**Kick-off: heavy-lift cargo octocopter with a belly winch**

We build aircraft to order for single customers: mountain contractors, line crews and hut suppliers who now pay for a helicopter to move one crate. They want an electric octocopter that picks up a load, carries it and sets it down without landing. Plan for 50 a year. It is a premium tool. Reliability counts for more than price, but fifty a year won't repay much tooling.

What it must do:
- Lift 100 kg on a hook. Customers' crates have a lifting eye of 28 mm bar, 96 mm clear inside.
- Reach 10 m below its landing gear with the hook, and hoist the full load at 0.15 m/s or faster.
- Hold the load if power to the winch fails.
- Tolerate a load swinging 15 degrees from plumb.
- Let the pilot shed a snagged load from the ground station.
- Hover for 10 minutes with the full load.
- Come down under control, load attached, if one motor stops.
- Survive a flat 2 g landing without load.

Limits:
- 150 kg at most, ready to fly without load.
- 5.5 m at most across the turning rotors.
- For transport, it must fold by hand to fit the 2.55 m road width, standing on its own landing gear.
- Batteries are changed in the field by one person without tools, so no battery may exceed 25 kg.

Conditions: building sites and mountain stations, with dust, rain and rough handling. Crews must be able to stop every drive from outside the reach of the rotors.

Layout, materials, processes and suppliers are open. Report any target you can't meet, and say which ones need a test.

# The design

**1. Loads that size the aircraft**

I budget 115 kg ready to fly. The parts as drawn may come to 132 kg, so lift is sized for 232 kg loaded, or 2,276 N.
- Each rotor gives 525 N at peak: 8 × 525 = 4,200 N, 1.85 times the weight.
- A locked arm must stand 840 N at its motor, 1.6 times peak.
- At peak thrust a light aircraft pulls with 4,200 / 215 = 19.5 N on each kilogram, so about 103 kg of load, hook and rope pull 2.0 kN.
- A 2 g landing at 132 kg puts 1.3 kN on each skid.

**2. Eight arms, rotors at two heights**

Motors sit on a 3.5 m circle, 1,339 mm apart. Rotors of 1,478 mm overlap, so motors stand alternately above and below their arms, with blade planes 281 mm apart.
- Coaxial pairs on four arms lose: two rotors share one column of air, which costs up to 41 % more induced power.
- Eight rotors of this size in one plane, with 40 mm between tips, need a span of 5.44 m and 233 mm more on every arm.

Ideal hover power is 2.3 kW a rotor. At 70 % efficiency that is 3.3 kW, or 15.4 N m at about 2,050 rpm. Direct-drive outrunners rated 18 N m, 34 N m peak, cover it without a gearbox.

**3. Arms that fold down**

Carbon tubes of 60 × 2.5 mm carry 840 N × 1.44 m = 1,210 N m where they leave the root block: 194 MPa. Each root block is a spool between two 3 mm hub plates. The plates take the bending as push and pull, about 15 kN each (1,214 N m / 79 mm). Two 6 mm pins a plate carry this in shear, at 430 MPa bearing pressure. I don't trust a carbon laminate's hole with that, so the plates are 7075 and I accept the mass.

The hinge lies 51 mm below the tube's axis. Thrust therefore presses the joint's faces together, and the lock holds only the arm's weight and shocks. A hinge for sideways folding would leave its pin and latch to carry the 690 N m at the joint. A sprung lever drops behind a tooth, and a thumb screw draws it down a 5 degree wedge to remove play. Folded arms stop 325 mm above the ground.

**4. Two batteries under the hub**

One battery of 8.4 kWh would weigh 40 kg. Two of 20 kg slide in from one end between acetal strips. A stop takes the far lug, and one thumb screw holds the near one. The cage is a folded 1.2 mm sheet. Four posts carry winch and load past it to both hub plates.

Each battery has its own contactor and feeds two copper busbars. With 80 % efficiency in motors, controllers and leads, hover draws 8 × 3.3 / 0.8 = 33 kW. At 66.6 V that is 495 A, 248 A each.

**5. A winch that holds, weighs and lets go**

The drum is 120 mm across, with 12 mm fibre rope in two layers. Steel wire would be thinner, but a hot wire can cut fibre, and that is how a snagged load is shed.
- Full load on the outer layer: 1,009 N × 78 mm = 79 N m. Through 60:1 at 90 % the motor gives 1.5 N m of its rated 2.4.
- A 4 N m spring brake on the motor shaft holds 4 × 60 / 0.078 = 3.1 kN without power.
- Springs press the rope guide down on its stops. A hook that overruns lifts it, and two sensors stop the hoist.
- Four load cells under the feet weigh the load.

There is no level wind. The rope wanders up to 0.12 m from the centre, a 120 N m moment that the rotors trim out.

**6. The winch frame's lower rails**

The frame is welded from 20 mm square 6061 tube. Both lower rails are 3 mm thick and have plain 9 mm holes under the winch's feet. The rope's first layer and the winch's own weight lie toward the rear, where the loaded foot takes about 1.05 kN: 1.05 × 142 × 458 / 600 = 114 N m. The other foot adds 6 N m. Over 588 mm³ that makes 204 MPa against 240 yield, even if the rail's ends gave no fixity. The front rail sees 105 N m, or 179 MPa; a 2 mm bar with bonded sleeves would see 290 MPa if a sleeve didn't fill its hole. The open hole at each rail's middle, where a key passes, leaves 452 mm³: 87 N m makes 192 MPa at the rear, and 77 N m makes 170 MPa at the front. The other bars are 2 mm. Where a screw would crush them, a flanged sleeve is bonded in after coating; welding it would soften the bar where it works hardest.

**7. Legs**

Two carbon legs of 40 × 4 mm lean out 17 degrees to skids of the same tube, 1.27 m long and 1.22 m apart. A stay to the winch frame and a strut to the ring of arm braces support each leg part-way down.

The wall is sized for a landing on one end of a skid, which bends the skid at its tee with 1.3 kN × 0.57 m = 0.74 kN m, and the leg with 1.3 kN × 0.615 m = 0.80 kN m. Over 3,710 mm³ that makes 200 MPa in the skid and, with the load across the leaning leg, about 220 MPa in the leg, close to what the arms carry. That is for the plain tube: the leg's 5.5 mm bolt holes lie in its most stressed sides, and what they cost inside socket and tee is still to be calculated. A 1.5 mm wall would save 2 kg and see 440 MPa and more.

**8. Blades and pods**

Bought carbon blades fold on 8 mm shoulder screws. At 2,800 rpm a blade pulls about 0.21 kg × 0.3 m × 293² = 5.4 kN, 54 MPa in double shear. Controllers sit in finned cases in the rotors' airflow, potted against rain.

**9. Wiring and stopping**

Each arm's harness runs inside its tubes, plugged at hub and pod, and lies in waves so that it can follow the fold. Pulling the arming plug drops both contactors, but it hangs inside the ring of rotors. The radio therefore has two stop lines of its own.

**Making, at 50 a year**
- Hub plates, decks, levers and cage: laser, then brake where folded. No tooling.
- Root blocks, fold halves, collars, winch supports: milled or turned from stock.
- Hub cover: vacuum formed over one cheap tool.
- Pod shell: 400 a year, the one shape I put in an injection mould.
- Antenna clips and winch hood: printed in nylon powder.
- Carbon tubes, blades, motor kits, reducer, brake, batteries and electronics, except the hub's own circuit board: bought.

**Assembly and service**
1. Screw plates and root blocks up dry, and ream the pin holes through both. A spare block must be reamed to its hub.
2. Fit posts, leg sockets and busbars to the lower plate, then the inner arms with their harnesses, the webs and the upper plate.
3. Add braces, cage deck and cage.
4. Build the winch on the bench, set it in its frame, and bolt that under the cage.
5. Fit legs, outer arms and pods.
6. Fit batteries and cover, and run the motors bare. Rotors go on last.

**Check against the brief**

| Target | Verdict |
|---|---|
| 100 kg lift | Met by calculation, thrust 1.85 times weight at sea level and about 1.5 times at 2,000 m, where air is 18 % thinner |
| Crate eye | 44 mm hook passes the 96 mm opening; try on a crate |
| Hook 10 m below skids | Met, 11.0 m |
| Hoist 0.15 m/s | Met, 0.20 m/s on the inner layer at 54 V |
| Hold without power | Met, three times the load |
| 15 degree swing | Flared guide; rope wear to be tested |
| Shed a snagged load | To be tested |
| 10 min hover | 8.4 kWh × 0.8 / 33 kW = 12 min; to be tested |
| One motor out | Trimmed, four rotors at 525 N, one at 435 and two at 218 give 2,970 N at sea level, about 2,440 N at 2,000 m, or 2,360 N with the rope at the end of its guide toward the stopped motor, against 2,276 N plus the weight added below, at most 8 kg, but too little at 2,000 m near empty, so the aircraft must land sooner, at a voltage still to be measured; four motors then give about 22 N m, over their rated 18, and how long they and their controllers stand that has to be worked out before release; control to be tested |
| 2 g landing | Leg 380 N × 0.77 m / 3,710 mm³ = 79 MPa; drop test |
| 150 kg | Expected, 115 kg budget, about 132 as drawn; to be weighed |
| 5.5 m span | Met, 4.98 m |
| 2.55 m folded, by hand | Met, 2.29 m |
| Batteries 25 kg, no tools | No tools needed; 20 kg as drawn, to be weighed again with cells and fuse for 675 A |
| Rain and dust | To be tested |
| Remote stop | Provided; to be tested |
| Cost | Not costed |

**Weak spots I accept or must test**
- The winch frame gets a load test before flight. The lower rails' sums leave out the side pull of a 15 degree swing, 2.0 kN × sin 15° = 0.52 kN, and fatigue at the open holes. Both must be added, and the rails made stronger if they then fall short.
- One battery can't carry a loaded hover: 495 A against its 400 A fuse. If the other drops out, aircraft and load fall. Each battery's circuit, from cells to busbars, must carry 33 kW / √0.82 / 54 V = 675 A, the hover at 2,000 m, until the load is down; the added weight, which raises that current, has to be worked out.
- At 54 V the motors reach 2,700 rpm unloaded, so peak thrust falls near empty. One motor out at 2,000 m, with 74 N lost to trimming the rope's offset, takes 2,800 × √((2,276 + 74) / 2,440) = 2,748 rpm under load, and more with the added weight, so the flight controller calls for landing early enough to be on the ground before that speed is lost. The voltage has to be measured, and may cost hover time.
- The hoisted hook hangs 275 mm below the skids and lies down on landing.
- The hub can't yet take a landing on one end of a skid: the leg's 0.80 kN m would bend the lower plate round the leg sockets. The plate must be stiffened there, at some cost in weight. How the moment gets from the leg, which stands unglued and 50 mm deep in its socket, to the hub, and what that takes, has to be worked out, then drop-tested with legs and skids.
- Blade flutter is untested.

The model that follows lacks two of these changes: the battery circuits and the stiffer hub plate round the leg sockets. I won't release it for flight until both are in, the landing voltage is measured and set, and the sums left open above are done.

design.py (build123d, millimetres) builds the pieces and their assembly, and ends with product, the parts list, where each made piece names the folder of its shop programs. Its other words: bodies: what moves as one, the first standing still; joins: how the copies of a body hold; joints: a tree, each at 0 in the pose drawn; stops: copies that meet at the end of a range; couples: gears, screws, belts and cables; springs: their two ends; cables: drawn only; order: each copy with the way it comes from, and how far; show: about six seconds of the product at work; beside: lies by the product; yearly: how many are made in a year; spec: the ratings, loads, sizes and flows of such a product; drives: what moves each axis; tools: tool points with their payload; balances: it walks, flies, swims or balances; unit: two parts of one bought reducer or screw; tolerances: datums, sizes and fits that matter, by piece. Part 1 of 5:

FILE: design.py
"""Heavy-lift cargo octocopter with a belly winch, hovering over its crate."""
import math
from functools import cache

from build123d import *


def sin(degrees):
    return math.sin(math.radians(degrees))


def cos(degrees):
    return math.cos(math.radians(degrees))


def tan(degrees):
    return math.tan(math.radians(degrees))


def ring_of(radius, count, first=0):
    return [(radius * cos(first + k * 360 / count), radius * sin(first + k * 360 / count)) for k in range(count)]


def corners_of(x, y):
    return [(x, y), (-x, y), (-x, -y), (x, -y)]


# Threads and fits
PITCH = {3: 0.5, 4: 0.7, 5: 0.8, 6: 1, 8: 1.25, 12: 1}
TAP_DRILL = {3: 2.5, 4: 3.3, 5: 4.2, 6: 5, 8: 6.8}
CLEAR = {3: 3.4, 4: 4.5, 5: 5.5, 6: 6.6, 8: 9}
BOND, TUBE_BOND = 0.1, 0.4  # glue lines, on the diameter: metal on metal; on a ground carbon tube, a glass ply of 0.1 and as much epoxy a side
LEAD = 0.4  # lead-in chamfer
BREAK = 0.3  # of cut edges that a hand or a lead meets
TIGHT = 0.02  # of a ring or pin in its seat
SLIT = 2  # of every pinch clamp
PLATE = 3
CLINCH_HOLE, CLINCH_H = 5.4, 2  # of self-clinching nuts M4
PEG_D, PEG_L = 4, 6  # the pin that clocks each bonded part on its arm tube
GROMMET_HOLE, GROMMET_BORE, GROMMET_D, GROMMET_LIP = 20, 15, 25, 2
GROMMET_PANELS = {"Plate grommet": PLATE, "Deck grommet": 2, "Floor grommet": 1.5}

# Arms: z = 0 is the plane of the tubes' axes, heights below are counted from it
ARMS, ARM_FIRST, MOTOR_R = 8, 22.5, 1750
ARM_ANGLES = [ARM_FIRST + k * 360 / ARMS for k in range(ARMS)]
ROTOR_ANGLES = (110, 0, 160, 150, 108, 158, 30, 60)
TUBE_D, TUBE_WALL, OUTER_WALL, TUBE_PAST = 60, 2.5, 2, 14
TUBE_WINDOW = (-129, 30, 36)  # for the controller's plug: middle, length, width
CLAMP_W, CLAMP_T, CLAMP_H, CLAMP_BOLT, CLAMP_CORNER = 86, 10, 38, 37, 2
CLAMP_LIGHT, CLAMP_LIGHT_D = ((25, 29), (-25, 29)), 12  # lightening
ROOT_FLANGES, ROOT_W, ROOT_FLANGE_T, ROOT_BOLT = (200, 305), 66, 12, 26  # of an arm's root block: radii, width, thickness, half the screws' spacing
ROOT_SLEEVE, ROOT_THREAD, SHEAR_PIN_L = 64, 11, 10
TUBE_ROOT, ROOT_END = ROOT_FLANGES[0] - ROOT_FLANGE_T / 2, ROOT_FLANGES[1] + ROOT_FLANGE_T / 2
DECK_Z = CLAMP_H + PLATE  # outer face of the hub plates and of the pod decks

# Hub
HUB_FLAT, HUB_CORNER = 316, 320
WEB_AT, WEB_L, WEB_TAB, WEB_TAB_AT, WEB_PLAY, WEB_HOLE = 302, 176, 20, 45, 0.2, 8
COVER_T, COVER_RIM, COVER_R, COVER_CREASE = 1.7, 225, 8, 6
GASKET_T, GASKET_HOLE, COVER_NUT_HOLE, COVER_NUT_H = 3, 8.2, 6, 2  # the cover seats on its rivet nuts, and squeezes the foam by a third
BREATHER_AT, BREATHER_HOLE = (0, -150), 12  # the barometer's static port opens into the sheltered hub
HUB_BORE, INNER_PILLARS = 104, ring_of(95, ARMS)  # the pillars keep the upper plate from buckling
COVER_ROWS = ((0, 208), (22, 206), (68, 142))  # height, half the size across flats
COVER_SCREWS = ring_of(217, ARMS)
BUS_D, BUS_BORE, BUS_T, BUS_R, BUS_LAND, BUS_STUD = 160, 96, 2, 70, 33, 44
SOCKET_ENDS, SOCKET_W, SOCKET_H, FUSE_PITCH, FUSE_T = (-10, 44), 30, 24, 30, 0.8
ARM_PLUG, PACK_PLUG = ((24, 30, 18), (9, 22, 12)), ((60, 56, 28), (30, 48, 22))  # length, width and height of body and nose
SOCKET_SPOTS, INSULATOR_SPOTS = ring_of(BUS_R, ARMS, ARM_FIRST), ring_of(BUS_R, 4)
SOCKET_THREADS = ((0, -SOCKET_H / 2), (0, SOCKET_H / 2), (FUSE_PITCH, SOCKET_H / 2 + BUS_T))
INSULATOR_H = CLAMP_H - SOCKET_H / 2 - BUS_T
LUG_T, LUG_REACH, LUG_DROP = 2, 22, 30
TRAY_L, TRAY_W, TRAY_T, BUFFER_H, BUFFER_SPOTS = 116, 66, 2, 15, corners_of(49, 24)
BOARD_AT, BOARD_L, BOARD_W, BOARD_T, BOARD_LIFT, BOARD_HOLES = (0, 116), 140, 90, 1.6, 7, corners_of(65, 40) + [(0, -8)]
SIGNAL_HOLES, RISER_HOLES = ((24, 52), (-24, 52)), ((93, 93), (-93, 93), (93, -93))  # for grommets
HAND_HOLES = ring_of(144, 4) + ring_of(144, 4, 45)[2:]  # in the lower plate, beside the arm plugs
PILOT_BOX, RADIO_BOX, GNSS_BOX = (76, 54, 18), (60, 90, 24), (50, 70, 16)
RADIO_AT, GNSS_AT = (-134, -10), (132, -10)

# Brace ring and struts
RING_R, BRACE_D, BRACE_WALL = 780, 30, 1.5
COLLAR_W, COLLAR_WALL, COLLAR_BLEND = 22, 4, 4.5
EAR_T, EAR_PIN, EAR_TIP, PIN_HOLE = 8, 22, 10, 6.1  # the pin stands EAR_PIN outside the ring
PINCH_W, PINCH_AT, PINCH_TIP = 20, 7, 14
FORK_D, FORK_TIP, FORK_SLOT, FORK_DEEP, FORK_FLATS, FORK_FLAT_TO = 26, 9, 8.2, 18, 18, 12
FORK_SEAT, FORK_END, FORK_BORE, FORK_BORE_DEEP = 25, 55, 23, 26
STAY_L = 31
ANTENNAS = ((4, 410, 1), (7, 400, -1), (3, 440, -1))  # arm, radius, side
CLIP_W, CLIP_WALL, CLIP_MAST, CLIP_BARREL, MAST_D, MAST_FOOT, MAST_TOP, WHIP_L = 24, 5, 47, 28, 20, -45, 112, 265

# Fold joint: x = 0 is the face where the halves meet
FOLD_R, FOLD_L, FOLD_STOP, FOLD_WALL, FOLD_FLAT, FOLD_BLEND, FOLD_WAIST = 925, 70, 5, 3.5, 35, 5.5, 8.5
HINGE_Z, HINGE_LUG, HINGE_PIN, KEEL_W, TONGUE_W, BUSH_D, BUSH_L, BUSH_FLANGE, HINGE_PLAY = -51, 10, 10, 40, 20, 12, 9, 1, 0.2
FOLD_PINCH, FOLD_PINCH_L, FOLD_PINCH_Z = (53, -43), 18, -52
FOLD_SAW_D, FOLD_SAW_END = 63, (45, -60)  # the slit runs out in the saw's circle
FOLD_PEG, FOLD_EDGE = 35, 2  # the clocking pin's place; the round of the edge that the leads slide over
RIB_W, LEVER_PIVOT, CATCH_PIN, DOWEL_D = 25, (-46, 54), (40, 54), 6
LEVER_T, LEVER_BEND, LEVER_PLAY, LEVER_Z, LEVER_ENDS, LEVER_TIP, LEVER_FOOT, LEVER_HOLE = 2, 2, 0.5, 64, (-68, 84), 55, 46, 6.1
LEVER_OPEN, LEVER_REST = 10, (-32, 0.6)  # the edge on which a free lever rests, 2.5 degrees below level: its place, and its gap under the shut lever
TOOTH_TOP, TOOTH_FOOT, TOOTH_RAMP, TOOTH_WEDGE, NOTCH_Z = 60, 11, 30, 5, 43  # the catch pin climbs the ramp and sinks along the self-locking wedge
SAFETY_X, SAFETY_LUG, SAFETY_HOLE, SAFETY_THREAD, SAFETY_L = 57, (14, 52), 6.6, 16, 25  # the screw that draws the lever down; its lug's length and height
LEVER_SPRING, LEVER_SPRING_AT, SPRING_PLAY = (1.2, 9.5, 9, 34), (-61, 40), 0.5  # wire, outside, active coils, free length: 40 N as fitted
HOLDER_X, HOLDER_T, HOLDER_WALL, HOLDER_MOUTH, HOLDER_GRIP = 330, 20, 16, 46, 1  # of the foam that holds folded blades to their arm on the road

# Motor pod: origin on the motor's axis in the tube's axis, z toward the motor
POD_TAIL, POD_DECK = -158, (82, -174, 50)  # tail clamp; nose radius, tail, half the tail's width
SHELL_T, SHELL_FLANGE, SHELL_LIP, SHELL_CORNER = 1.8, 9, 1.5, 10  # the lip is the flange at the tail
SHELL_BLEND = 1  # in the inside corners of floor and flange; their outsides are rounded by one wall more
NOTCH_R, NOTCH_LEAN, NOTCH_END = TUBE_D / 2 + 0.5, 4, -140  # of the tube's notch, along whose flanks the mould shuts
SHELL_ROWS = ((38, 73, -149, 46), (18, 72, -148.4, 45), (-2, 69, -147.8, 44), (-20, 64, -147, 41), (-36, 56, -145.6, 36), (-48, 45, -143, 27))  # height, then as POD_DECK
SHELL_SCREWS = [(59, 51), (-112, 57), (-112, -57), (59, -51)]
SHELL_RIB_X, SHELL_RIB = (-120, -50, 20), (46, 2.4, 3)  # across the shell's floor: places; length, width, height
DRAIN_X, DRAIN_D = -70, 4  # in the shell's floor
MOTOR_SCREWS = ring_of(CLAMP_BOLT, 4)
CASE_X, CASE_L, CASE_W, CASE_H, CASE_WALL, CASE_CORNER = -127, 90, 90, 33, 1.5, 6
CASE_NOTCH = (24, 20)  # its floor is level with the potting, so that rain drains from a case that hangs under its arm
CASE_SCREWS = corners_of(CASE_X - POD_TAIL, CLAMP_BOLT)
FINS, FIN_T, FIN_GAP, FIN_H = 11, 2, 6.8, 10

# Rotor motor, in the pod's heights, inside
BASE_D, BASE_TOP, BASE_PILOT, TOWER_D, TOWER_TOP, STATOR_SEAT = 88, 53, 50, 50, 108, 56
BASE_SCALLOPS, BASE_SCALLOP_D = ring_of(52, 4, 45), 44  # they let the cooling air through
BEARING_6004, BEARING_6005, BEARING_6902 = (20, 42, 12, 27), (25, 47, 12, 32), (15, 28, 7, 19.2)  # bore, outside, width, inner ring
LOWER_BEARING, TOWER_BORE, SHIM_T, BEARING_SPACER_D = 51, 37, 2, 25
STATOR_D, STATOR_Z, STATOR_H, STATOR_YOKE, STATOR_SLOTS, COIL_H = 132, 63, 30, (92, 102), 36, 6
AIR_GAP, MAGNETS, MAGNET_T, FLUX_D, FLUX_H = 0.6, 42, 2.9, 144, 32
BELL_D, BELL_RIM, BELL_TOP, BELL_EDGE, BELL_BOSS, BELL_BOSS_Z, BELL_VENTS = 148, 50, 114, 5, 56, 128, (34, 62, 6, 9)  # vents: from, to, count, spoke
BELL_CEILING = TOWER_TOP + SHIM_T
SHAFT_D, SHAFT_HEAD, SHAFT_HEAD_H, SHAFT_BORE, RETAINER_D, RETAINER_T = 20.01, 30, 4, 15, 27, 5
SHAFT_FOOT = LOWER_BEARING + 0.5  # the shaft ends short, so the retainer clamps inner rings, spacer, shim and bell

# Rotor
PIVOT_R, ROOT_R, ROOT_T, WASHER_D, WASHER_T, ROOT_BUSH, ROOT_BUSH_L, ROOT_PLAY = 48, 20, 12, 26, 1.5, 14, 12, 0.3
YOKE_T, YOKE_MID, YOKE_END, YOKE_BLOCK_W, CAP_T, CAP_HOLE = 5, 32, 15, 50, 5, 28
BLADE_PIN, BLADE_PIN_L, BLADE_SLEEVE = 8, 25, 12  # the pin is 1 shorter than the stack: its nut clamps hub, sleeve and cap solid
BLADE_WASHER = (12, 6.4, 1.6)  # ISO 7089: it spans the pin's hole under the nut
DISC_SPRING, DISC_SPRING_H = (25, 12.2, 0.7), 1  # DIN 2093 C, 1.6 high when free: it presses the washers on the root with 580 N
YOKE_H = YOKE_T + 2 * WASHER_T + ROOT_T + DISC_SPRING_H
BLADE_Z = BELL_BOSS_Z + YOKE_T + WASHER_T + ROOT_T / 2
HUB_SCREWS = ring_of(21, 4, 45)
BLADE_DRAFT, BLADE_CAMBER = 1.5, 0.04
# from the pivot: leading edge, trailing edge, pitch angle, thickness, thickness at the edges, droop
BLADE_ROWS = ((30, ROOT_R, -ROOT_R, 0, ROOT_T, ROOT_T, 0), (50, 25, -28, 5, 11.5, 7, 0), (90, 36, -52, 15, 10.5, 2.2, 0), (130, 41, -62, 18, 9.5, 1.4, 0),
              (210, 38, -56, 15, 8.5, 1.3, 0), (330, 33, -46, 11, 7, 1.2, 3), (450, 27, -37, 8.5, 6, 1.2, 9), (570, 20, -33, 6.5, 5, 1.2, 19),
              (630, 12, -34, 6, 4, 1.2, 26), (670, -2, -36, 5.5, 3, 1.2, 32), (690, -16, -38, 5.5, 2.2, 1.2, 35))
# share of the chord, share of the thickness: a full nose keeps the blade from twisting itself up
BLADE_FORM = ((0, 0), (0.04, 0.75), (0.12, 0.98), (0.25, 1), (0.42, 0.93), (0.6, 0.55), (0.8, 0.17), (1, 0))
BLADE_STEP = 20

# Battery cage
POST_X, POST_Y, POST_D, POST_L, SPACER_L, SPACER_BORE = 245, 170, 14, 400, 72, 9
POST_BORE, POST_PILLAR = 6, 13  # the posts are thick tubes; a hub pillar beside each hangs it from the upper plate too
POST_SPOTS = corners_of(POST_X, POST_Y)
PILLAR_SPOTS = INNER_PILLARS + corners_of(POST_X - POST_PILLAR, POST_Y + POST_PILLAR)
SPACER_SPOTS = POST_SPOTS + [(0, POST_Y), (0, -POST_Y)]
CAGE_L, CAGE_W, CAGE_T, CAGE_TOP = 550, 384, 1.2, -135
FLOOR_Z = -DECK_Z - POST_L
CAGE_SLOT, CAGE_SLOT_X, CAGE_SLOT_Z = (20, 40), (-212, -124, -42, 42, 124, 212), (-205, -270)
CAGE_SEAM_X, CAGE_SEAM, CAGE_SEAM_LAND = 168, 1.5, 30  # two upright seams in each wall, and the land at their ends
TOP_T, TOP_FLANGE, TOP_SCREW_X, TOP_SCREW_DROP, TOP_NOTCH = 2, 24, (-240, -80, 80, 240), 15, (228, 56)
BEARER_L, BEARER_W, BEARER_T = 366, 20, 10
PACK_L, PACK_W, PACK_H, PACK_Y, PACK_LUG, PACK_LUG_W, PACK_HOLE = 450, 130, 175, 93, 6, 28, 8
LANE_PLAY, LANE_T, LANE_RAIL, LANE_PILOT, LANE_LEAD = 0.5, 8, 9, 2.3, (24, 5)  # the strips that guide the packs; a lead-in's length and depth
RAIL_X, RAIL_L, RAIL_SCREW_X, SPINE_SCREW_X = 125, 206, (-70, 70), (-165, -30, 30, 165)  # two rails a side leave a spanner room at the middle nut
STOP_W, STOP_H, STOP_BOLT = 60, 10, 22  # a stop takes each pack's far lug
HARNESS_HOLES = ((-146, 0), (-200, 0))  # for the winch's power and signal leads, in deck and floor
# units on the cage's deck: x, y, then length, width, height, fins
CONTACTOR, CONVERTER = (60, 60, 56, 0), (76, 56, 22, 6)
DECK_UNITS = {"Contactor A": (55, 118, *CONTACTOR), "Contactor B": (55, -118, *CONTACTOR), "Converter A": (-160, -112, *CONVERTER), "Converter B": (-50, -112, *CONVERTER),
              "Winch fuse": (-28, 118, 44, 26, 24, 0), "Winch drive": (-145, 110, 120, 80, 34, 9)}
INLET_X, INLET_BOX, UNIT_EAR, UNIT_EAR_T = 160, (50, 66, 32), 6, 3

# Winch frame and winch
BAR, BAR_WALL, BAR_CORNER, FRAME_L, FRAME_H, VENT_D = 20, 2, 2, 620, 270, 3
RAIL_SLEEVE, STAY_SLEEVE_BORE = 12, 7  # where a screw would crush a bar; bonded into the coated frame, so that the bar keeps its temper
SLEEVE_FLANGE, SLEEVE_FLANGE_T = 16, 1.5  # under the screw's head
LOWER_WALL = 3  # of the lower rails, which bear the winch's load and have no sleeves
FOOT_WASHER = (21, 8.4, 4)  # DIN 7349: it carries a screw's pull to those rails' side walls
FRAME_TOP = FLOOR_Z - CAGE_T - BEARER_T - SPACER_L
FRAME_FLOOR = FRAME_TOP - FRAME_H + BAR
CROSS_BAR_L, UPRIGHT_L = 2 * POST_Y - BAR, FRAME_H - 2 * BAR
ROPE_D, DRUM_D, DRUM_WALL, DRUM_L, DRUM_FLANGE, DRUM_FLANGE_T, DRUM_SPIGOT, DRUM_BORE = 12, 120, 3, 266, 204, 4, 13, 10.5  # the flanges stand 1.5 ropes over the second layer
ROPE_R, ROPE_TURNS, ROPE_LUG_X = DRUM_D / 2 + 1.5 * ROPE_D, (20, 11), 115  # the second layer pays out on the centre line
DRUM_SEAT, DRUM_SEAT_L, DRUM_SCREWS, DRUM_SCREW_X, DRUM_SINK = 114.6, DRUM_SPIGOT + 0.5, 6, 126, 9.4  # the ends are bonded in bored seats, and held by countersunk screws M4
RIVET_HOLE, RIVET_HEAD, ROPE_LUG_T = 9, 1.5, 2  # the lug is screwed to a rivet nut M6
WINCH_H = 70
WINCH_Z = FRAME_FLOOR + WINCH_H
SUPPORT_X, SUPPORT_T, HEAD_D, HEAD_POCKET, HEAD_FLOOR, HEAD_BOSS, HEAD_BOSS_H, HEAD_LIP, SUPPORT_BLEND = 140, 36, 172, 150, 4, 60, 17, 41, 7
SUPPORT_MID = SUPPORT_X + SUPPORT_T / 2
RAIL_HOLES = (-POST_X, -SUPPORT_MID, 0, SUPPORT_MID, POST_X)
HEAD_SCREWS, TIE_SPOTS, TIE_D, TIE_EAR = ring_of(80.5, 6), ((-66, 91), (66, 91)), 14, 10
LOAD_CELL_D, LOAD_CELL_H, LOAD_CELL_STUD, FOOT_H, FEET = 26, 18, 12, 22, (-POST_Y - ROPE_R, POST_Y - ROPE_R)  # a load cell under each foot
WAVE_WASHER_OD, WAVE_WASHER_ID, WAVE_WASHER_T, WAVE_WASHER_HIGH = 46.6, 39.2, 0.6, 2.2  # 3.9 high when free
JOURNAL_D, JOURNAL_ENDS, DRUM_HEX, BEARING_FLOAT = 25.01, (154, 182), 22, WAVE_WASHER_HIGH  # the idle bearing floats on a wave washer
GUIDE_W, GUIDE_T, GUIDE_DROP, GUIDE_LIFT, GUIDE_EDGES = 52, 12, 44, 15, (8, 3)  # the rounds of the slot, below and above
GUIDE_SLOT = (ROPE_D / 2, 250, 30)  # middle, length, width: it takes both layers of rope, and its ends keep the rope between the cutter's arms
GUIDE_POST_X = 164  # the posts' washers lie outside the flare
GUIDE_POSTS = [(side * GUIDE_POST_X, GUIDE_SLOT[0]) for side in (1, -1)]
GUIDE_POST, GUIDE_WASHER, GUIDE_PLAY = (16, 12, 8.5), (40, 8.4, 2), 0.5  # shoulder, stem, bore; outside, bore, thickness
GUIDE_SPRING, GUIDE_SPRING_SEAT = (2.8, 22.5, 7, 60), 4  # as LEVER_SPRING: 135 N each as fitted
SENSOR_SPOTS, SENSOR_THREAD, SENSOR_L, SENSOR_GAP = [(x, y - 17) for x, y in GUIDE_POSTS], (8, 1), 22, 0.5  # each sees its steel washer until the guide has risen by 2
CUTTER_Y, CUTTER_BOX, CUTTER_EAR, BOW_Z, BOW_REACH = -16, (256, 8, 10), 3, 6.5, 37  # the bow swings between the drum's flanges, also on a lifted guide
CUTTER_SCREWS = [(side * (CUTTER_BOX[0] / 2 + 8), CUTTER_Y) for side in (1, -1)]
GUIDE_Z = FRAME_FLOOR - GUIDE_DROP - GUIDE_T
# the winch motor, from the left support's outer face, inside
CAN_D, CAN_L, CAN_FLANGE_T, CAN_PILOT, CAN_FLOOR, CAN_LEAD = 104, 46, 5, 2, 1, (40, 7)
WINCH_STATOR, WINCH_STATOR_Z, WINCH_ROTOR = (85, 63, 23), 11, (61.8, 51, 27)  # frameless motor 85 x 23: outside, bore, length
SHIELD_T, SHIELD_SCREWS, BRAKE_SCREWS = 8, ring_of(47.5, 4, 45), ring_of(36, 3, 270)
BRAKE_D, BRAKE_L, BRAKE_BORE, BRAKE_HUB, BRAKE_KEY, BRAKE_KEY_Z = 87, 42.3, 14, (24, 6, 24), (5, 5, 16, 3), 69
BRAKE_Z, BRAKE_GAP = CAN_L + SHIELD_T, 0.15
SPINDLE_ENDS, HEX_AF, HEX_PLAY, HEX_DEEP, HEX_ROD_END = (-10, 104), 8, 0.2, 12, 203.5
HOOD_T, HOOD_ROWS, HOOD_LEADS, ENCODER_SCREWS = 2.5, ((75, 46), (65, 52), (65, 128)), (CAN_LEAD[0], 79, 116), ring_of(14, 2)
REDUCER_RATIO = 60  # through it the brake holds three times the payload

# Legs and skids
LEG_D, LEG_WALL, LEG_LEAN, SKID_Z, SKID_L, SLEEVE_D, SLEEVE_FROM = 40, 4, 17, -1255, 1230, 56, 70
LEG_PIN = LEG_D / 2 + COLLAR_WALL + EAR_PIN
LEG_COLLAR_AT = (FRAME_L / 2 + STAY_L + LEG_PIN * cos(LEG_LEAN), FRAME_TOP - BAR / 2 + LEG_PIN * sin(LEG_LEAN))
LEG_TOP_X = LEG_COLLAR_AT[0] + (LEG_COLLAR_AT[1] + DECK_Z) * sin(LEG_LEAN) / cos(LEG_LEAN)
LEG_SPAN = (-DECK_Z - SKID_Z) / cos(LEG_LEAN)
BOSS_W, BOSS_CORNER, LEG_SEAT, LEG_GRIP, LEG_BOLT = 48, 18, 28, 50, 27  # of socket and tee; the bolt is counted from the seat
LEG_HEAD, LEG_HEAD_W, LEG_LIGHT, LEG_SCREWS, TEE_L = (-42, 46), 54, 30, ((38, 18), (-30, 18), (-30, -18), (38, -18)), 90

# Worked out: the braces and struts, from pin to pin
RING_PIN = TUBE_D / 2 + COLLAR_WALL + EAR_PIN
BRACE_AT = RING_R * cos(ARM_FIRST) + RING_PIN * sin(ARM_FIRST)
BRACE_SPAN = 2 * (RING_R * sin(ARM_FIRST) - RING_PIN * cos(ARM_FIRST))
STRUT_PIN = BRACE_D / 2 + COLLAR_WALL + EAR_PIN
STRUT_FOOT = Vector(LEG_COLLAR_AT[0] + LEG_PIN * cos(LEG_LEAN), 0, LEG_COLLAR_AT[1] + LEG_PIN * sin(LEG_LEAN))
STRUT_WAY = Vector(BRACE_AT, 0, 0) - STRUT_FOOT
STRUT_SPAN = STRUT_WAY.length - STRUT_PIN

SWIVEL_Z, SWIVEL_D, SWIVEL_L, BAIL_D, BAIL_R, BAIL_DROP = -1513, 46, 138, 18, 32, 345
HOOK_TURN, HOOK_EYE_R, HOOK_EYE_D, HOOK_DROP, HOOK_R, HOOK_D = -25, 36, 20, 225, 82, 44
EYE_R, EYE_D = 62, 28
CRATE_L, CRATE_W, CRATE_H, CRATE_TURN, CRATE_CORNER, CRATE_T, LID_H = 3100, 1300, 1800, 15, 90, 1, 130
HOOK_Z = SWIVEL_Z - BAIL_DROP - BAIL_R + BAIL_D / 2 + HOOK_EYE_D / 2 - HOOK_EYE_R
EYE_Z = HOOK_Z - HOOK_DROP - HOOK_R + HOOK_D / 2 + EYE_D / 2 - EYE_R
EYE_H = 110
ARM_Z = CRATE_H + EYE_H - EYE_Z


# ---------------------------------------------------------------- drawing aids
CUT = Mode.SUBTRACT
ON = (Align.CENTER, Align.CENTER, Align.MIN)


def outline(*corners):
    """A face through corners (x, y), or (x, y, radius) where they are round."""
    points, ends = [Vector(c[0], c[1]) for c in corners], []
    for k, (corner, p) in enumerate(zip(corners, points)):
        a, b = (points[k - 1] - p).normalized(), (points[(k + 1) % len(points)] - p).normalized()
        radius, half = corner[2] if len(corner) > 2 else 0, a.get_angle(b) / 2
        back = radius * cos(half) / sin(half)
        ends.append((p + a * back, p + (a + b).normalized() * (radius / sin(half) - radius) if radius else None, p + b * back))
    edges = []
    for (start, middle, end), following in zip(ends, ends[1:] + ends[:1]):
        if middle is not None:
            edges.append(Edge.make_three_point_arc(start, middle, end))
        if (following[0] - end).length > 1e-6:
            edges.append(Edge.make_line(end, following[0]))
    face = Face(Wire(edges))
    return face if face.normal_at().Z > 0 else -face


def hull(*circles):
    """The face round circles (x, y, radius), listed anticlockwise."""
    normals = []
    for (x0, y0, r0), (x1, y1, r1) in zip(circles, circles[1:] + circles[:1]):
        normals.append(math.degrees(math.atan2(y1 - y0, x1 - x0) - math.acos((r0 - r1) / math.hypot(x1 - x0, y1 - y0))))
    rim = lambda circle, angle: (circle[0] + circle[2] * cos(angle), circle[1] + circle[2] * sin(angle))
    edges = []
    for k, circle in enumerate(circles):
        start, end = normals[k - 1], normals[k]
        edges.append(Edge.make_three_point_arc(rim(circle, start), rim(circle, start + (end - start) % 360 / 2), rim(circle, end)))
        edges.append(Edge.make_line(rim(circle, end), rim(circles[(k + 1) % len(circles)], end)))
    return Face(Wire(edges))


def blended(sketch, radius):
    """The sketch with the cutter's radius in its inside corners."""
    face = sketch.faces()[0]
    return face.fillet_2d(radius, [v for v in face.vertices() if sum(face.is_inside((v.X + x, v.Y + y, 0)) for x, y in ring_of(0.2, 24, 1)) > 13])


def eased(rows, step):
    """Rows at even steps of their first size, on curves that start level, pass through the given rows and never overshoot them."""
    rates = [[(v - u) / (b[0] - a[0]) for u, v in zip(a[1:], b[1:])] for a, b in zip(rows, rows[1:])]
    slopes = [[0] * len(rates[0]), *([2 * p * q / (p + q) if p * q > 0 else 0 for p, q in zip(a, b)] for a, b in zip(rates, rates[1:])), rates[-1]]
    out = []
    for a, b, start, end in zip(rows, rows[1:], slopes, slopes[1:]):
        for x in range(a[0], b[0], step):
            t, h = (x - a[0]) / (b[0] - a[0]), b[0] - a[0]
            out.append((x, *[u + (v - u) * t * t * (3 - 2 * t) + h * t * (1 - t) * (p * (1 - t) - q * t) for u, v, p, q in zip(a[1:], b[1:], start, end)]))
    return out + [rows[-1]]


def octagon(flat, radius=0):
    return outline(*[(x, y, radius) for x, y in ring_of(flat / cos(ARM_FIRST), ARMS, ARM_FIRST)])


def aim(at, z, x=None):
    """The place whose z points along z."""
    return Plane(at, x_dir=x, z_dir=z).location


def bore(at, way, d, depth):
    return Solid.make_cylinder(d / 2, depth, Plane(at, z_dir=way))


def pilot_depth(d, depth):
    return depth + 3 * PITCH[d]


def tapped(at, way, d, depth):
    """A blind thread with the tap drill's hole beyond it."""
    return bore(at, way, d, depth) + bore(at, way, TAP_DRILL[d], pilot_depth(d, depth))


def seat(at, way, d, depth, through=False):
    """A bore with a lead-in at its mouth, and at its far end if it runs through."""
    r = d / 2
    far = ((r, depth - LEAD), (r + LEAD, depth)) if through else ((r, depth),)
    return Plane(at, z_dir=way) * lathe((0, 0), (r + LEAD, 0), (r, LEAD), *far, (0, depth))


def lathe(*profile):
    """The solid that a profile of (radius, z) sweeps about z."""
    return Solid.revolve(Plane.XZ * outline(*profile), 360, Axis.Z)


def circles(spots, d):
    return [Pos(x, y) * Face(Wire.make_circle(d / 2)) for x, y in spots]


def side_view(sketch, width):
    """A sketch of (x, z), extruded to both sides of y = 0."""
    return Solid.extrude(Plane.XZ.offset(-width / 2) * sketch.faces()[0], (0, -width, 0))


def end_view(sketch, start, end):
    """A sketch of (y, z), extruded along x."""
    return Solid.extrude(Plane.YZ.offset(start) * sketch.faces()[0], (end - start, 0, 0))


def channel(half, height, t, r):
    """The section of a bent U that stands on its web; half is outside."""
    return outline((-half, height), (-half, 0, r + t), (half, 0, r + t), (half, height), (half - t, height), (half - t, t, r), (t - half, t, r), (t - half, height))


def plate(sketch, t):
    with BuildPart() as flat:
        extrude(sketch, t, dir=(0, 0, 1))
    return flat.part


def tube(outside, inside, length, start=0):
    with BuildPart() as piece:
        with BuildSketch(Plane.XY.offset(start)):
            Circle(outside / 2)
            Circle(inside / 2, mode=CUT)
        extrude(amount=length)
    return piece.part


# ---------------------------------------------------------------- standard parts
CAP_HEAD = {3: (5.5, 2.5), 4: (7, 3), 5: (8.5, 4), 6: (10, 5), 8: (13, 6)}  # head, key
BUTTON_HEAD = {3: (5.7, 1.65, 2), 4: (7.6, 2.2, 2.5), 6: (10.5, 3.3, 4), 8: (14, 4.4, 5)}  # head, height, key
LOCK_NUT = {4: (7, 3.2, 5), 5: (8, 4.7, 6.2), 6: (10, 5.2, 7), 8: (13, 6.8, 9.2)}  # across flats, hexagon, height
SHOULDER_SCREW = {6: (5, 9.5, 10, 4.5, 3), 8: (6, 11, 13, 5.5, 4), 10: (8, 13, 16, 7, 5)}  # ISO 7379: thread, its length, head, its height, key
SUNK_HEAD = 8.96


def hexagon(across, z, height):
    with BuildPart() as prism:
        with BuildSketch(Plane.XY.offset(z)):
            RegularPolygon(across / 2, 6, major_radius=False)
        extrude(amount=height)
    return prism.part


def make_screw(d, length):
    head, key = CAP_HEAD[d]
    with BuildPart() as screw:
        add(lathe((0, -length), (d / 2, -length), (d / 2, 0), (head / 2, 0), (head / 2, 0.9 * d), (0.45 * head, d), (0, d)))
        add(hexagon(key, 0.45 * d, d), mode=CUT)
    return screw.part


def make_button_screw(d, length):
    head, height, key = BUTTON_HEAD[d]
    with BuildPart() as screw:
        add(lathe((0, -length), (d / 2, -length), (d / 2, 0), (head / 2, 0), (head / 2, 0.25 * height), (0.33 * head, 0.8 * height), (0.22 * head, height), (0, height)))
        add(hexagon(key, 0.35 * height, height), mode=CUT)
    return screw.part


def make_lock_nut(d):
    across, flats, height = LOCK_NUT[d]
    with BuildPart() as nut:
        add(hexagon(across, 0, flats))
        Cylinder(0.46 * across, height, align=ON)
        Hole(d / 2)
    return nut.part


def make_countersunk_screw():
    """ISO 10642, M4 x 10."""
    with BuildPart() as screw:
        add(lathe((0, -10), (2, -10), (2, 2 - SUNK_HEAD / 2), (SUNK_HEAD / 2, 0), (0, 0)))
        add(hexagon(2.5, -1.5, 2), mode=CUT)
    return screw.part


def make_tapping_screw():
    """2.9 x 6.5, pan head."""
    with BuildPart() as screw:
        add(lathe((0, -6.5), (0.3, -6.5), (1.45, -4.2), (1.45, 0), (2.75, 0), (2.75, 1.4), (1.8, 2.4), (0, 2.4)))
    return screw.part


def make_shoulder_screw(shoulder, length):
    d, tip, head, height, key = SHOULDER_SCREW[shoulder]
    r, top = shoulder / 2 - 0.01, length + height
    with BuildPart() as screw:
        add(lathe((0, -tip), (d / 2, -tip), (d / 2, 0), (r, 0), (r, length), (head / 2, length), (head / 2, top - 0.1 * height), (head / 2 - 0.1 * height, top), (0, top)))
        add(hexagon(key, length + 0.4 * height, height), mode=CUT)
    return screw.part


def make_safety_screw():
    """DIN 653, M5."""
    with BuildPart() as screw:
        add(lathe((0, -SAFETY_L), (2.5, -SAFETY_L), (2.5, 0), (10, 0), (10, 4, 0.6), (0, 4)))
    return screw.part


def coil(spring, length):
    wire, outside, *_ = spring
    return tube(outside, outside - 2 * wire, length)


def make_thumb_screw(d, length):
    with BuildPart() as screw:
        add(lathe((0, -length), (d / 2, -length), (d / 2, 0), (d, 0), (d, 1.5 * d), (2 * d, 1.5 * d), (2 * d, 2.3 * d, 0.6), (0, 2.3 * d)))
    return screw.part


def make_clinch_nut():
    with BuildPart() as nut:
        add(lathe((2, -0.9), (CLINCH_HOLE / 2, -0.9), (CLINCH_HOLE / 2, 0), (3.95, 0), (3.95, CLINCH_H), (2, CLINCH_H)))
    return nut.part


def make_rivet_nut():
    """M6, flat head; the collar that it throws up behind the wall is left out."""
    r = RIVET_HOLE / 2
    with BuildPart() as nut:
        add(lathe((3, -14), (r, -14), (r, 0), (6.5, 0), (6.5, RIVET_HEAD), (3.6, RIVET_HEAD), (3.6, -7.5), (3, -7.5)))
    return nut.part


def make_grommet(panel):
    """The panel lies on z = 0."""
    way, r, rim, low, high = GROMMET_BORE / 2, GROMMET_HOLE / 2, GROMMET_D / 2, -GROMMET_LIP, panel + GROMMET_LIP
    with BuildPart() as grommet:
        add(lathe((way, low, 0.4), (rim, low, 0.8), (rim, 0, 0.8), (r, 0), (r, panel), (rim, panel, 0.8), (rim, high, 0.8), (way, high, 0.4)))
    return grommet.part


def make_cover_nut():
    """A rivet nut M4 with a spacer head; the collar that it throws up under the plate is left out."""
    r = COVER_NUT_HOLE / 2
    with BuildPart() as nut:
        add(lathe((2, -9), (r, -9), (r, 0), (4, 0), (4, COVER_NUT_H), (2.3, COVER_NUT_H), (2.3, -4), (2, -4)))
    return nut.part


def make_dowel(d, length):
    with BuildPart() as pin:
        Cylinder(d / 2, length, align=ON)
        chamfer(pin.edges().filter_by(GeomType.CIRCLE), LEAD)
    return pin.part


def make_inner_ring(size):
    return tube(size[3], size[0], size[2])


def make_outer_ring(size):
    return tube(size[1], size[3] + 0.1, size[2])


def make_hinge_bush():
    with BuildPart() as bush:
        add(lathe((5.02, BUSH_FLANGE - BUSH_L), (BUSH_D / 2, BUSH_FLANGE - BUSH_L), (BUSH_D / 2, 0), (9, 0), (9, BUSH_FLANGE), (5.02, BUSH_FLANGE)))
    return bush.part


def make_key(size):
    """DIN 6885 A; it lies along x on z = 0."""
    width, height, length, _ = size
    with BuildPart() as key:
        with BuildSketch():
            SlotOverall(length, width)
        extrude(amount=height)
        chamfer(key.faces().sort_by(Axis.Z)[0].edges() + key.faces().sort_by(Axis.Z)[-1].edges(), 0.3)
    return key.part


def key_place(shaft_d, size, z):
    """The floor of a keyway in a shaft along z."""
    return aim((0, shaft_d / 2 - size[3], z), (0, 1, 0), (0, 0, 1))


def key_seat(shaft_d, size, z):
    with BuildPart() as room:
        with BuildSketch(key_place(shaft_d, size, z)):
            SlotOverall(size[2], size[0])
        extrude(amount=size[1])
    return room.part


# ---------------------------------------------------------------- hub
ROOT_SCREWS = [(r, side * ROOT_BOLT) for r in ROOT_FLANGES for side in (-1, 1)]
SHEAR_PINS = [spot for r in ROOT_FLANGES for spot in ring_of(r, ARMS, ARM_FIRST)]
ROOT_BOLTS = [(r * cos(a) - y * sin(a), r * sin(a) + y * cos(a)) for a in ARM_ANGLES for r, y in ROOT_SCREWS]
LEG_BOLTS = [(side * (LEG_TOP_X + x), y) for side in (1, -1) for x, y in LEG_SCREWS]
STANDOFF_SPOTS, STANDOFF_D = [(BOARD_AT[0] + x, BOARD_AT[1] + y) for x, y in BOARD_HOLES], 4.2


@cache
def hub_sketch():
    """What the two plates share: outline, bolt holes and the slots for the webs' tabs."""
    corner = (HUB_FLAT - HUB_CORNER * cos(ARM_FIRST)) / sin(ARM_FIRST)
    with BuildSketch() as sketch:
        add(outline(*[(HUB_CORNER * cos(a) - y * sin(a), HUB_CORNER * sin(a) + y * cos(a), 40) for a in ARM_ANGLES for y in (-corner, corner)]))
        add(circles(ROOT_BOLTS, CLEAR[6]) + circles(PILLAR_SPOTS, CLEAR[4]), mode=CUT)
        with PolarLocations(WEB_AT + PLATE / 2, ARMS), Locations((0, WEB_TAB_AT), (0, -WEB_TAB_AT)):
            SlotCenterToCenter(WEB_TAB, PLATE + WEB_PLAY, rotation=90, mode=CUT)
    return sketch.sketch


def lower_plate_sketch():
    with BuildSketch() as sketch:
        add(hub_sketch())
        Circle(HUB_BORE / 2, mode=CUT)
        add(circles(HAND_HOLES, 68) + circles(RISER_HOLES[:2], GROMMET_HOLE), mode=CUT)
        with PolarLocations((TUBE_ROOT + ROOT_END) / 2, ARMS, ARM_FIRST):  # lightening
            RectangleRounded(72, 56, 18, mode=CUT)
        with PolarLocations(245, 2, 90):
            Circle(38, mode=CUT)
        with PolarLocations(230, 4, 45):
            Circle(32, mode=CUT)
        add(circles(POST_SPOTS, CLEAR[8]) + circles(LEG_BOLTS, CLEAR[6]) + circles(INSULATOR_SPOTS, CLEAR[5]), mode=CUT)
    return sketch.sketch


def make_lower_plate():
    with BuildPart() as lower:
        extrude(lower_plate_sketch(), PLATE)
        with Locations(*SHEAR_PINS):
            Hole((DOWEL_D + TIGHT) / 2)
    return lower.part


def upper_plate_sketch():
    with BuildSketch() as sketch:
        add(hub_sketch())
        add(circles([*SIGNAL_HOLES, *RISER_HOLES], GROMMET_HOLE) + circles(BUFFER_SPOTS, CLEAR[4]) + circles([BREATHER_AT], BREATHER_HOLE), mode=CUT)
    return sketch.sketch


def make_upper_plate():
    with BuildPart() as upper:
        extrude(upper_plate_sketch(), PLATE)
        with Locations(*COVER_SCREWS):
            Hole(COVER_NUT_HOLE / 2)
        with Locations(*SHEAR_PINS):
            Hole((DOWEL_D + TIGHT) / 2)
        with Locations(*STANDOFF_SPOTS):
            Hole(STANDOFF_D / 2)
    return upper.part


def web_sketch():
    with BuildSketch() as sketch:
        Rectangle(WEB_L, 2 * CLAMP_H)
        with Locations((WEB_TAB_AT, 0), (-WEB_TAB_AT, 0)):
            Rectangle(WEB_TAB, 2 * DECK_Z)
        Circle(WEB_HOLE / 2, mode=CUT)
    return sketch.sketch


def make_side_web():
    return plate(web_sketch(), PLATE)


def root_flange():
    return outline(*[(y, z, CLAMP_CORNER) for y, z in corners_of(ROOT_W / 2, CLAMP_H)])


def make_root_block():
    """A spool between the hub plates, which turns the arm's bending into their pull and push; x runs along the arm."""
    with BuildPart() as spool:
        add(bore((TUBE_ROOT, 0, 0), (1, 0, 0), ROOT_SLEEVE, ROOT_END - TUBE_ROOT))
        add([end_view(root_flange(), r - ROOT_FLANGE_T / 2, r + ROOT_FLANGE_T / 2) for r in ROOT_FLANGES])
        add(seat((TUBE_ROOT, 0, 0), (1, 0, 0), TUBE_D + TUBE_BOND, ROOT_END - TUBE_ROOT, through=True), mode=CUT)
        add(bore((ROOT_FLANGES[0], 0, 0), (0, 1, 0), PEG_D - TIGHT, ROOT_W), mode=CUT)
        with Locations(*[(r, 0) for r in ROOT_FLANGES]):  # for the pins that take the shear off the screws
            Hole((DOWEL_D - TIGHT) / 2)
        add([tapped((r, y, side * CLAMP_H), (0, 0, -side), 6, ROOT_THREAD) for r, y in ROOT_SCREWS for side in (1, -1)], mode=CUT)
    return spool.part


@cache
def clamp_sketch():
    with BuildSketch() as sketch:
        add(outline((-CLAMP_W / 2, 0), (CLAMP_W / 2, 0), (CLAMP_W / 2, CLAMP_H, CLAMP_CORNER), (-CLAMP_W / 2, CLAMP_H, CLAMP_CORNER)))
        Circle((TUBE_D + TUBE_BOND) / 2, mode=CUT)
    return sketch.sketch


def make_tube_clamp():
    """The halves close on each other round the bonded and pinned tube, so the motor's screws don't crush it."""
    with BuildPart() as half:
        add(end_view(clamp_sketch(), -CLAMP_T / 2, CLAMP_T / 2))
        add([bore((-CLAMP_T, y, z), (1, 0, 0), CLAMP_LIGHT_D, 2 * CLAMP_T) for y, z in CLAMP_LIGHT], mode=CUT)
        with Locations((0, CLAMP_BOLT), (0, -CLAMP_BOLT)):
            Hole(CLEAR[6] / 2)
        Hole((PEG_D - TIGHT) / 2)
    return half.part


def cover_body(inset):
    """The cover's outside, or the form that lies inset inside it."""
    (z0, flat0), (z1, flat1), (z2, flat2) = COVER_ROWS
    slope = math.degrees(math.atan2(z2 - z1, flat1 - flat2))
    rows = ((z0, flat0 - inset), (z1 - inset * (1 - sin(slope)) / cos(slope), flat1 - inset), (z2 - inset, flat2 - inset * (1 - cos(slope)) / sin(slope)))
    with BuildPart() as body:
        loft([Pos(0, 0, z) * octagon(flat, COVER_R - inset) for z, flat in rows], ruled=True)
        fillet([edge for edge in body.edges() if edge.bounding_box().min.Z > z1 / 2 and edge.bounding_box().size.Z < 0.01], COVER_CREASE - inset)
    return body.part


def make_hub_cover():
    with BuildPart() as cover:
        add(cover_body(0))
        extrude(octagon(COVER_RIM, COVER_R), COVER_T)
        add(cover_body(COVER_T), mode=CUT)
        with Locations(*COVER_SCREWS):
            Hole(CLEAR[4] / 2)
    return cover.part


def gasket_sketch():
    with BuildSketch() as sketch:
        add(octagon(COVER_RIM, COVER_R))
        add(octagon(COVER_ROWS[0][1], COVER_R), mode=CUT)
        add(circles(COVER_SCREWS, GASKET_HOLE), mode=CUT)
    return sketch.sketch


def make_cover_gasket():
    return plate(gasket_sketch(), GASKET_T)


def busbar_sketch():
    """A ring with a land for each pack's lug."""
    with BuildSketch() as sketch:
        Circle(BUS_D / 2)
        with BuildSketch(mode=CUT):
            Circle(BUS_BORE / 2)
            Rectangle(BUS_BORE + 2, 2 * BUS_LAND, mode=Mode.INTERSECT)
        add(circles(SOCKET_SPOTS + INSULATOR_SPOTS, CLEAR[5]) + circles(ring_of(BUS_STUD, 2, 90), CLEAR[8]), mode=CUT)
    return sketch.sketch


def make_busbar():
    return plate(busbar_sketch(), BUS_T)


def make_pillar(across, height, d):
    """A hexagon post with a thread 10 deep in each end."""
    with BuildPart() as post:
        add(hexagon(across, 0, height))
        add([bore((0, 0, 0), (0, 0, 1), d, 10), bore((0, 0, height), (0, 0, -1), d, 10)], mode=CUT)
    return post.part


def make_breather():
    with BuildPart() as patch:
        Cylinder(BREATHER_HOLE, 0.4, align=ON)
    return patch.part


def keyed_nose(plug, play=-TIGHT):
    """The nose of a power plug; one cut corner keys it."""
    length, width, height = plug[1]
    y, z = width / 2 + play, height / 2 + play
    return end_view(outline((-y, -z), (y, -z), (y, z - 4), (y - 4, z), (-y, z)), -length - play, 0)


def make_arm_socket():
    """Minus is the thread underneath and plus the raised terminal; the thread under the plus busbar is only an insulated fixing."""
    with BuildPart() as socket:
        add(end_view(outline(*corners_of(SOCKET_W / 2, SOCKET_H / 2)), *SOCKET_ENDS))
        add(bore((FUSE_PITCH, 0, SOCKET_H / 2), (0, 0, 1), 12, BUS_T))
        add(Pos(SOCKET_ENDS[1], 0) * keyed_nose(ARM_PLUG), mode=CUT)
        add([bore((x, 0, z), (0, 0, -z), 5, 10) for x, z in SOCKET_THREADS], mode=CUT)
    return socket.part


def make_arm_fuse():
    with BuildPart() as fuse:
        with BuildSketch():
            RectangleRounded(FUSE_PITCH + 11, 12, 2)
            add(circles(ring_of(FUSE_PITCH / 2, 2), CLEAR[5]), mode=CUT)
        extrude(amount=FUSE_T)
        Box(16, 12, 7, align=ON)
    return fuse.part


def make_power_plug(size):
    length, width, height = size[0]
    with BuildPart() as plug:
        add(end_view(outline(*[(y, z, 4) for y, z in corners_of(width / 2, height / 2)]), 0, length))
        add(keyed_nose(size, 0))
    return plug.part


def make_cable_lug():
    with BuildPart() as lug:
        with BuildSketch(Plane.XY.offset(-LUG_T)):
            with Locations((0, -LUG_REACH / 2)):
                SlotCenterToCenter(LUG_REACH, 18, rotation=90)
            Circle(8.4 / 2, mode=CUT)
        extrude(amount=LUG_T)
        add(bore((0, -LUG_REACH, 0), (0, 0, -1), 17, LUG_DROP))
    return lug.part


def tray_sketch():
    with BuildSketch() as sketch:
        RectangleRounded(TRAY_L, TRAY_W, 8)
        add(circles(BUFFER_SPOTS, CLEAR[4]), mode=CUT)
    return sketch.sketch


def make_controller_tray():
    return plate(tray_sketch(), TRAY_T)


def make_rubber_buffer():
    with BuildPart() as buffer:
        Cylinder(15 / 2, BUFFER_H, align=ON)
        add([bore((0, 0, 0), (0, 0, 1), 4, 5), bore((0, 0, BUFFER_H), (0, 0, -1), 4, 5)], mode=CUT)
    return buffer.part


def make_hub_board():
    with BuildPart() as board:
        with BuildSketch():
            Rectangle(BOARD_L, BOARD_W)
            add(circles(BOARD_HOLES, 3.2), mode=CUT)
        extrude(amount=BOARD_T)
    return board.part


def make_avionics_box(size):
    """A cased unit with a row of sockets in each side that faces along y."""
    length, width, height = size
    with BuildPart() as box:
        with BuildSketch():
            RectangleRounded(length, width, 4)
        extrude(amount=height)
        chamfer(box.edges().group_by(Axis.Z)[-1], 1.5)
        with Locations((0, 0, height / 2)), GridLocations(14, width, 3, 2):
            Box(10, 2, 5, mode=CUT)
    return box.part


def make_deck_unit(length, width, height, fins=0, inlet=False):
    """A potted unit with a mounting ear at each end of x, or of y if it is a battery inlet."""
    ears = ring_of((width if inlet else length) / 2 + UNIT_EAR, 2, 90 * inlet)
    with BuildPart() as unit:
        with BuildSketch():
            RectangleRounded(length, width, 5)
        extrude(amount=height)
        with BuildSketch():
            SlotCenterToCenter(math.dist(*ears), 2 * UNIT_EAR, rotation=90 * inlet)
            add(circles(ears, CLEAR[4]), mode=CUT)
        extrude(amount=UNIT_EAR_T)
        if fins:
            with Locations((0, 0, height)), GridLocations(0, width / (fins + 1), 1, fins):
                Box(length, 4, 16, mode=CUT)
        if inlet:
            add(Pos(length / 2, 0, height / 2) * keyed_nose(PACK_PLUG), mode=CUT)
    return unit.part


# ---------------------------------------------------------------- arms, collars and braces
def make_inner_tube():
    with BuildPart() as arm:
        add(tube(TUBE_D, TUBE_D - 2 * TUBE_WALL, FOLD_R - FOLD_STOP - TUBE_ROOT))
        add([bore((0, 0, r - TUBE_ROOT), (0, 1, 0), PEG_D + TIGHT, TUBE_D) for r in (ROOT_FLANGES[0], FOLD_R - FOLD_PEG)], mode=CUT)
    return arm.part

def make_outer_tube():
    """In the pod's frame."""
    start = FOLD_R + FOLD_STOP - MOTOR_R
    with BuildPart() as arm:
        with BuildSketch(Plane.YZ.offset(start)):
            Circle(TUBE_D / 2)
            Circle(TUBE_D / 2 - OUTER_WALL, mode=CUT)
        extrude(amount=TUBE_PAST - start)
        with BuildSketch():
            with Locations((TUBE_WINDOW[0], 0)):
                RectangleRounded(*TUBE_WINDOW[1:], 10)
        extrude(amount=TUBE_D, mode=CUT)
        add([bore((x, 0, 0), (0, 0, -1), PEG_D + TIGHT, TUBE_D) for x in (0, POD_TAIL)], mode=CUT)
        add(bore((FOLD_R + FOLD_PEG - MOTOR_R, -TUBE_D, 0), (0, 1, 0), PEG_D + TIGHT, 2 * TUBE_D), mode=CUT)  # either wall, for a motor above or below
    return arm.part


@cache
def collar_sketch(d, ears):
    """A ring for a tube of d with its pinch lugs below; ears: "flat" for a flat ear on each side, or "eye" for one round ear."""
    r = d / 2 + COLLAR_WALL
    with BuildSketch() as sketch:
        Circle(r)
        add(outline((-PINCH_W / 2, 0), (-PINCH_W / 2, -r - PINCH_TIP, 2), (PINCH_W / 2, -r - PINCH_TIP, 2), (PINCH_W / 2, 0)))
        if ears == "eye":
            with Locations((0, (r + EAR_PIN) / 2)):
                SlotCenterToCenter(r + EAR_PIN, 2 * EAR_TIP, rotation=90)
        elif ears:
            RectangleRounded(2 * (r + EAR_PIN + EAR_TIP), EAR_T, 1)
    return blended(sketch.sketch, COLLAR_BLEND)


def collar(d, ears):
    r = d / 2 + COLLAR_WALL
    with BuildPart() as piece:
        if ears == "eye":
            add(end_view(collar_sketch(d, None), -COLLAR_W / 2, COLLAR_W / 2))
            add(end_view(collar_sketch(d, ears), -EAR_T / 2, EAR_T / 2))
            add(bore((-EAR_T, 0, r + EAR_PIN), (1, 0, 0), PIN_HOLE, 2 * EAR_T), mode=CUT)
        else:
            add(end_view(collar_sketch(d, ears), -COLLAR_W / 2, COLLAR_W / 2))
            with Locations((0, r + EAR_PIN), (0, -r - EAR_PIN)):
                Hole(PIN_HOLE / 2)
        add(seat((-COLLAR_W / 2, 0, 0), (1, 0, 0), d, COLLAR_W, through=True), mode=CUT)
        with Locations((0, 0, -r)):
            Box(COLLAR_W, SLIT, 2 * PINCH_TIP, mode=CUT)
        add([bore((0, 0, -r - PINCH_AT), (0, 1, 0), CLEAR[5], PINCH_W), bore((0, 0, -r - PINCH_AT), (0, -1, 0), 5, PINCH_W)], mode=CUT)
    return piece.part


def make_ring_collar():
    return collar(TUBE_D, "flat")


def make_leg_collar():
    return collar(LEG_D, "flat")


def make_strut_collar():
    return collar(BRACE_D, "eye")


FORK_PLUG = BRACE_D / 2 - BRACE_WALL - TUBE_BOND / 2
FORK_HEAD = ((0, -FORK_TIP), (FORK_D / 2 - 1, -FORK_TIP), (FORK_D / 2, 1 - FORK_TIP))
FORK_PROFILE = (*FORK_HEAD, (FORK_D / 2, FORK_SEAT - 5), (BRACE_D / 2, FORK_SEAT - 3), (BRACE_D / 2, FORK_SEAT), (FORK_PLUG, FORK_SEAT), (FORK_PLUG, FORK_END - 1), (FORK_PLUG - 1, FORK_END), (0, FORK_END))
STAY_PROFILE = (*FORK_HEAD, (FORK_D / 2, STAY_L - 4), (FORK_D / 2 - 4, STAY_L), (0, STAY_L))


def fork(profile, hole):
    """The pin lies along y at the origin."""
    with BuildPart() as piece:
        add(lathe(*profile))
        with Locations((0, 0, -FORK_TIP)):
            Box(FORK_D + 2, FORK_SLOT, FORK_TIP + FORK_DEEP, align=ON, mode=CUT)
            with Locations((0, FORK_FLATS), (0, -FORK_FLATS)):
                Box(FORK_D + 2, FORK_FLATS, FORK_TIP + FORK_FLAT_TO, align=ON, mode=CUT)
        add([bore((0, -FORK_D, 0), (0, 1, 0), PIN_HOLE, 2 * FORK_D), hole], mode=CUT)
    return piece.part


def make_fork_end():
    return fork(FORK_PROFILE, bore((0, 0, FORK_END), (0, 0, -1), FORK_BORE, FORK_BORE_DEEP))


def make_leg_stay():
    return fork(STAY_PROFILE, bore((0, 0, STAY_L), (0, 0, -1), 6, STAY_L - FORK_DEEP))


def make_brace_tube(span):
    return tube(BRACE_D, BRACE_D - 2 * BRACE_WALL, span - 2 * FORK_SEAT, FORK_SEAT)


CLIP_SCREW = TUBE_D / 2 + CLIP_WALL + 6


def make_antenna_clip():
    r = TUBE_D / 2 + CLIP_WALL
    with BuildPart() as clip:
        with BuildSketch(Plane.YZ):
            Circle(r)
            with Locations((0, -r)):
                RectangleRounded(14, 24, 2)
            with Locations((r, 0)):
                Rectangle(12, CLIP_W)
        extrude(amount=CLIP_W / 2, both=True)
        with Locations((0, CLIP_MAST)):
            Cylinder(CLIP_BARREL / 2, CLIP_W + 6)
            Hole((MAST_D + 0.3) / 2)
        add([bore((-CLIP_W, 0, 0), (1, 0, 0), TUBE_D, 2 * CLIP_W), bore((0, -r, -CLIP_SCREW), (0, 1, 0), CLEAR[4], 2 * r)], mode=CUT)
        with Locations((0, 0, -r)):
            Box(CLIP_W, SLIT, 26, mode=CUT)
    return clip.part


def make_antenna():
    r, seat = MAST_D / 2, CLIP_W / 2 + 3
    with BuildPart() as mast:
        add(lathe((2.5, MAST_FOOT), (r, MAST_FOOT, 3), (r, seat), (r + 3, seat), (r + 3, seat + 5), (r, seat + 8), (r, 60), (7, 85), (7, MAST_TOP, 5), (0, MAST_TOP), (0, MAST_FOOT + 10), (2.5, MAST_FOOT + 10)))
    return mast.part


def make_whip_antenna():
    with BuildPart() as whip:
        add(lathe((0, 8), (2.5, 8), (2.5, 0), (5.5, 0), (5.5, -60), (3, -120), (2.5, -WHIP_L), (0, -WHIP_L)))
    return whip.part


# ---------------------------------------------------------------- fold joint
LEVER_SEAT = LEVER_Z - LEVER_BEND + math.sqrt(LEVER_PLAY * (2 * LEVER_BEND - LEVER_PLAY))  # where the lever's bends would meet the rib's edges
FOLD_TOP, FOLD_BOTTOM = LEVER_SEAT - LEVER_REST[1], HINGE_Z - HINGE_LUG
HEEL = -FOLD_FLAT - HINGE_Z  # the heel stands as far from the pin as the flat that stops it
FORK_GAP = TONGUE_W + 2 * BUSH_FLANGE + HINGE_PLAY


@cache
def fold_section():
    """Seen along the tube: sleeve, rib for the lever, keel for the hinge."""
    with BuildSketch() as sketch:
        Circle(TUBE_D / 2 + FOLD_WALL)
        Rectangle(RIB_W, FOLD_TOP, align=(Align.CENTER, Align.MIN))
        Rectangle(KEEL_W, -FOLD_BOTTOM, align=(Align.CENTER, Align.MAX))
    return blended(sketch.sketch, FOLD_WAIST)


def pinch_lug(side):
    near, far = side * (FOLD_PINCH[0] - FOLD_PINCH_L / 2), side * (FOLD_PINCH[0] + FOLD_PINCH_L / 2)
    return (side * FOLD_L, -FOLD_FLAT), (far, -FOLD_FLAT, FOLD_BLEND), (far, FOLD_PINCH_Z, 6), (near, FOLD_PINCH_Z, 6), (near, -FOLD_FLAT, FOLD_BLEND)


def inner_fold_side():
    """The lug's top stops the lever: its front edge when the lever is free, its sloping back when it is lifted."""
    (x, z), lug, front = LEVER_PIVOT, HINGE_Z + HINGE_LUG, LEVER_REST[0]
    over_pivot = z + (LEVER_SEAT - z) / cos(LEVER_OPEN)
    return outline(*pinch_lug(-1), (-28, -FOLD_FLAT, FOLD_BLEND), (-8, FOLD_BOTTOM, HINGE_LUG), (HINGE_LUG, FOLD_BOTTOM, HINGE_LUG), (HINGE_LUG, lug, 4), (0, lug, FOLD_BLEND),
                   (0, FOLD_FLAT), (front, FOLD_FLAT, FOLD_BLEND), (front, FOLD_TOP), (x - (over_pivot - FOLD_TOP) / tan(LEVER_OPEN), FOLD_TOP), (-FOLD_L, over_pivot - (FOLD_L + x) * tan(LEVER_OPEN)))


def wedge(z):
    """A point of the tooth's flank, on which the catch pin bears."""
    return CATCH_PIN[0] - (DOWEL_D - TIGHT) / 2 / cos(TOOTH_WEDGE) + (CATCH_PIN[1] - z) * tan(TOOTH_WEDGE), z
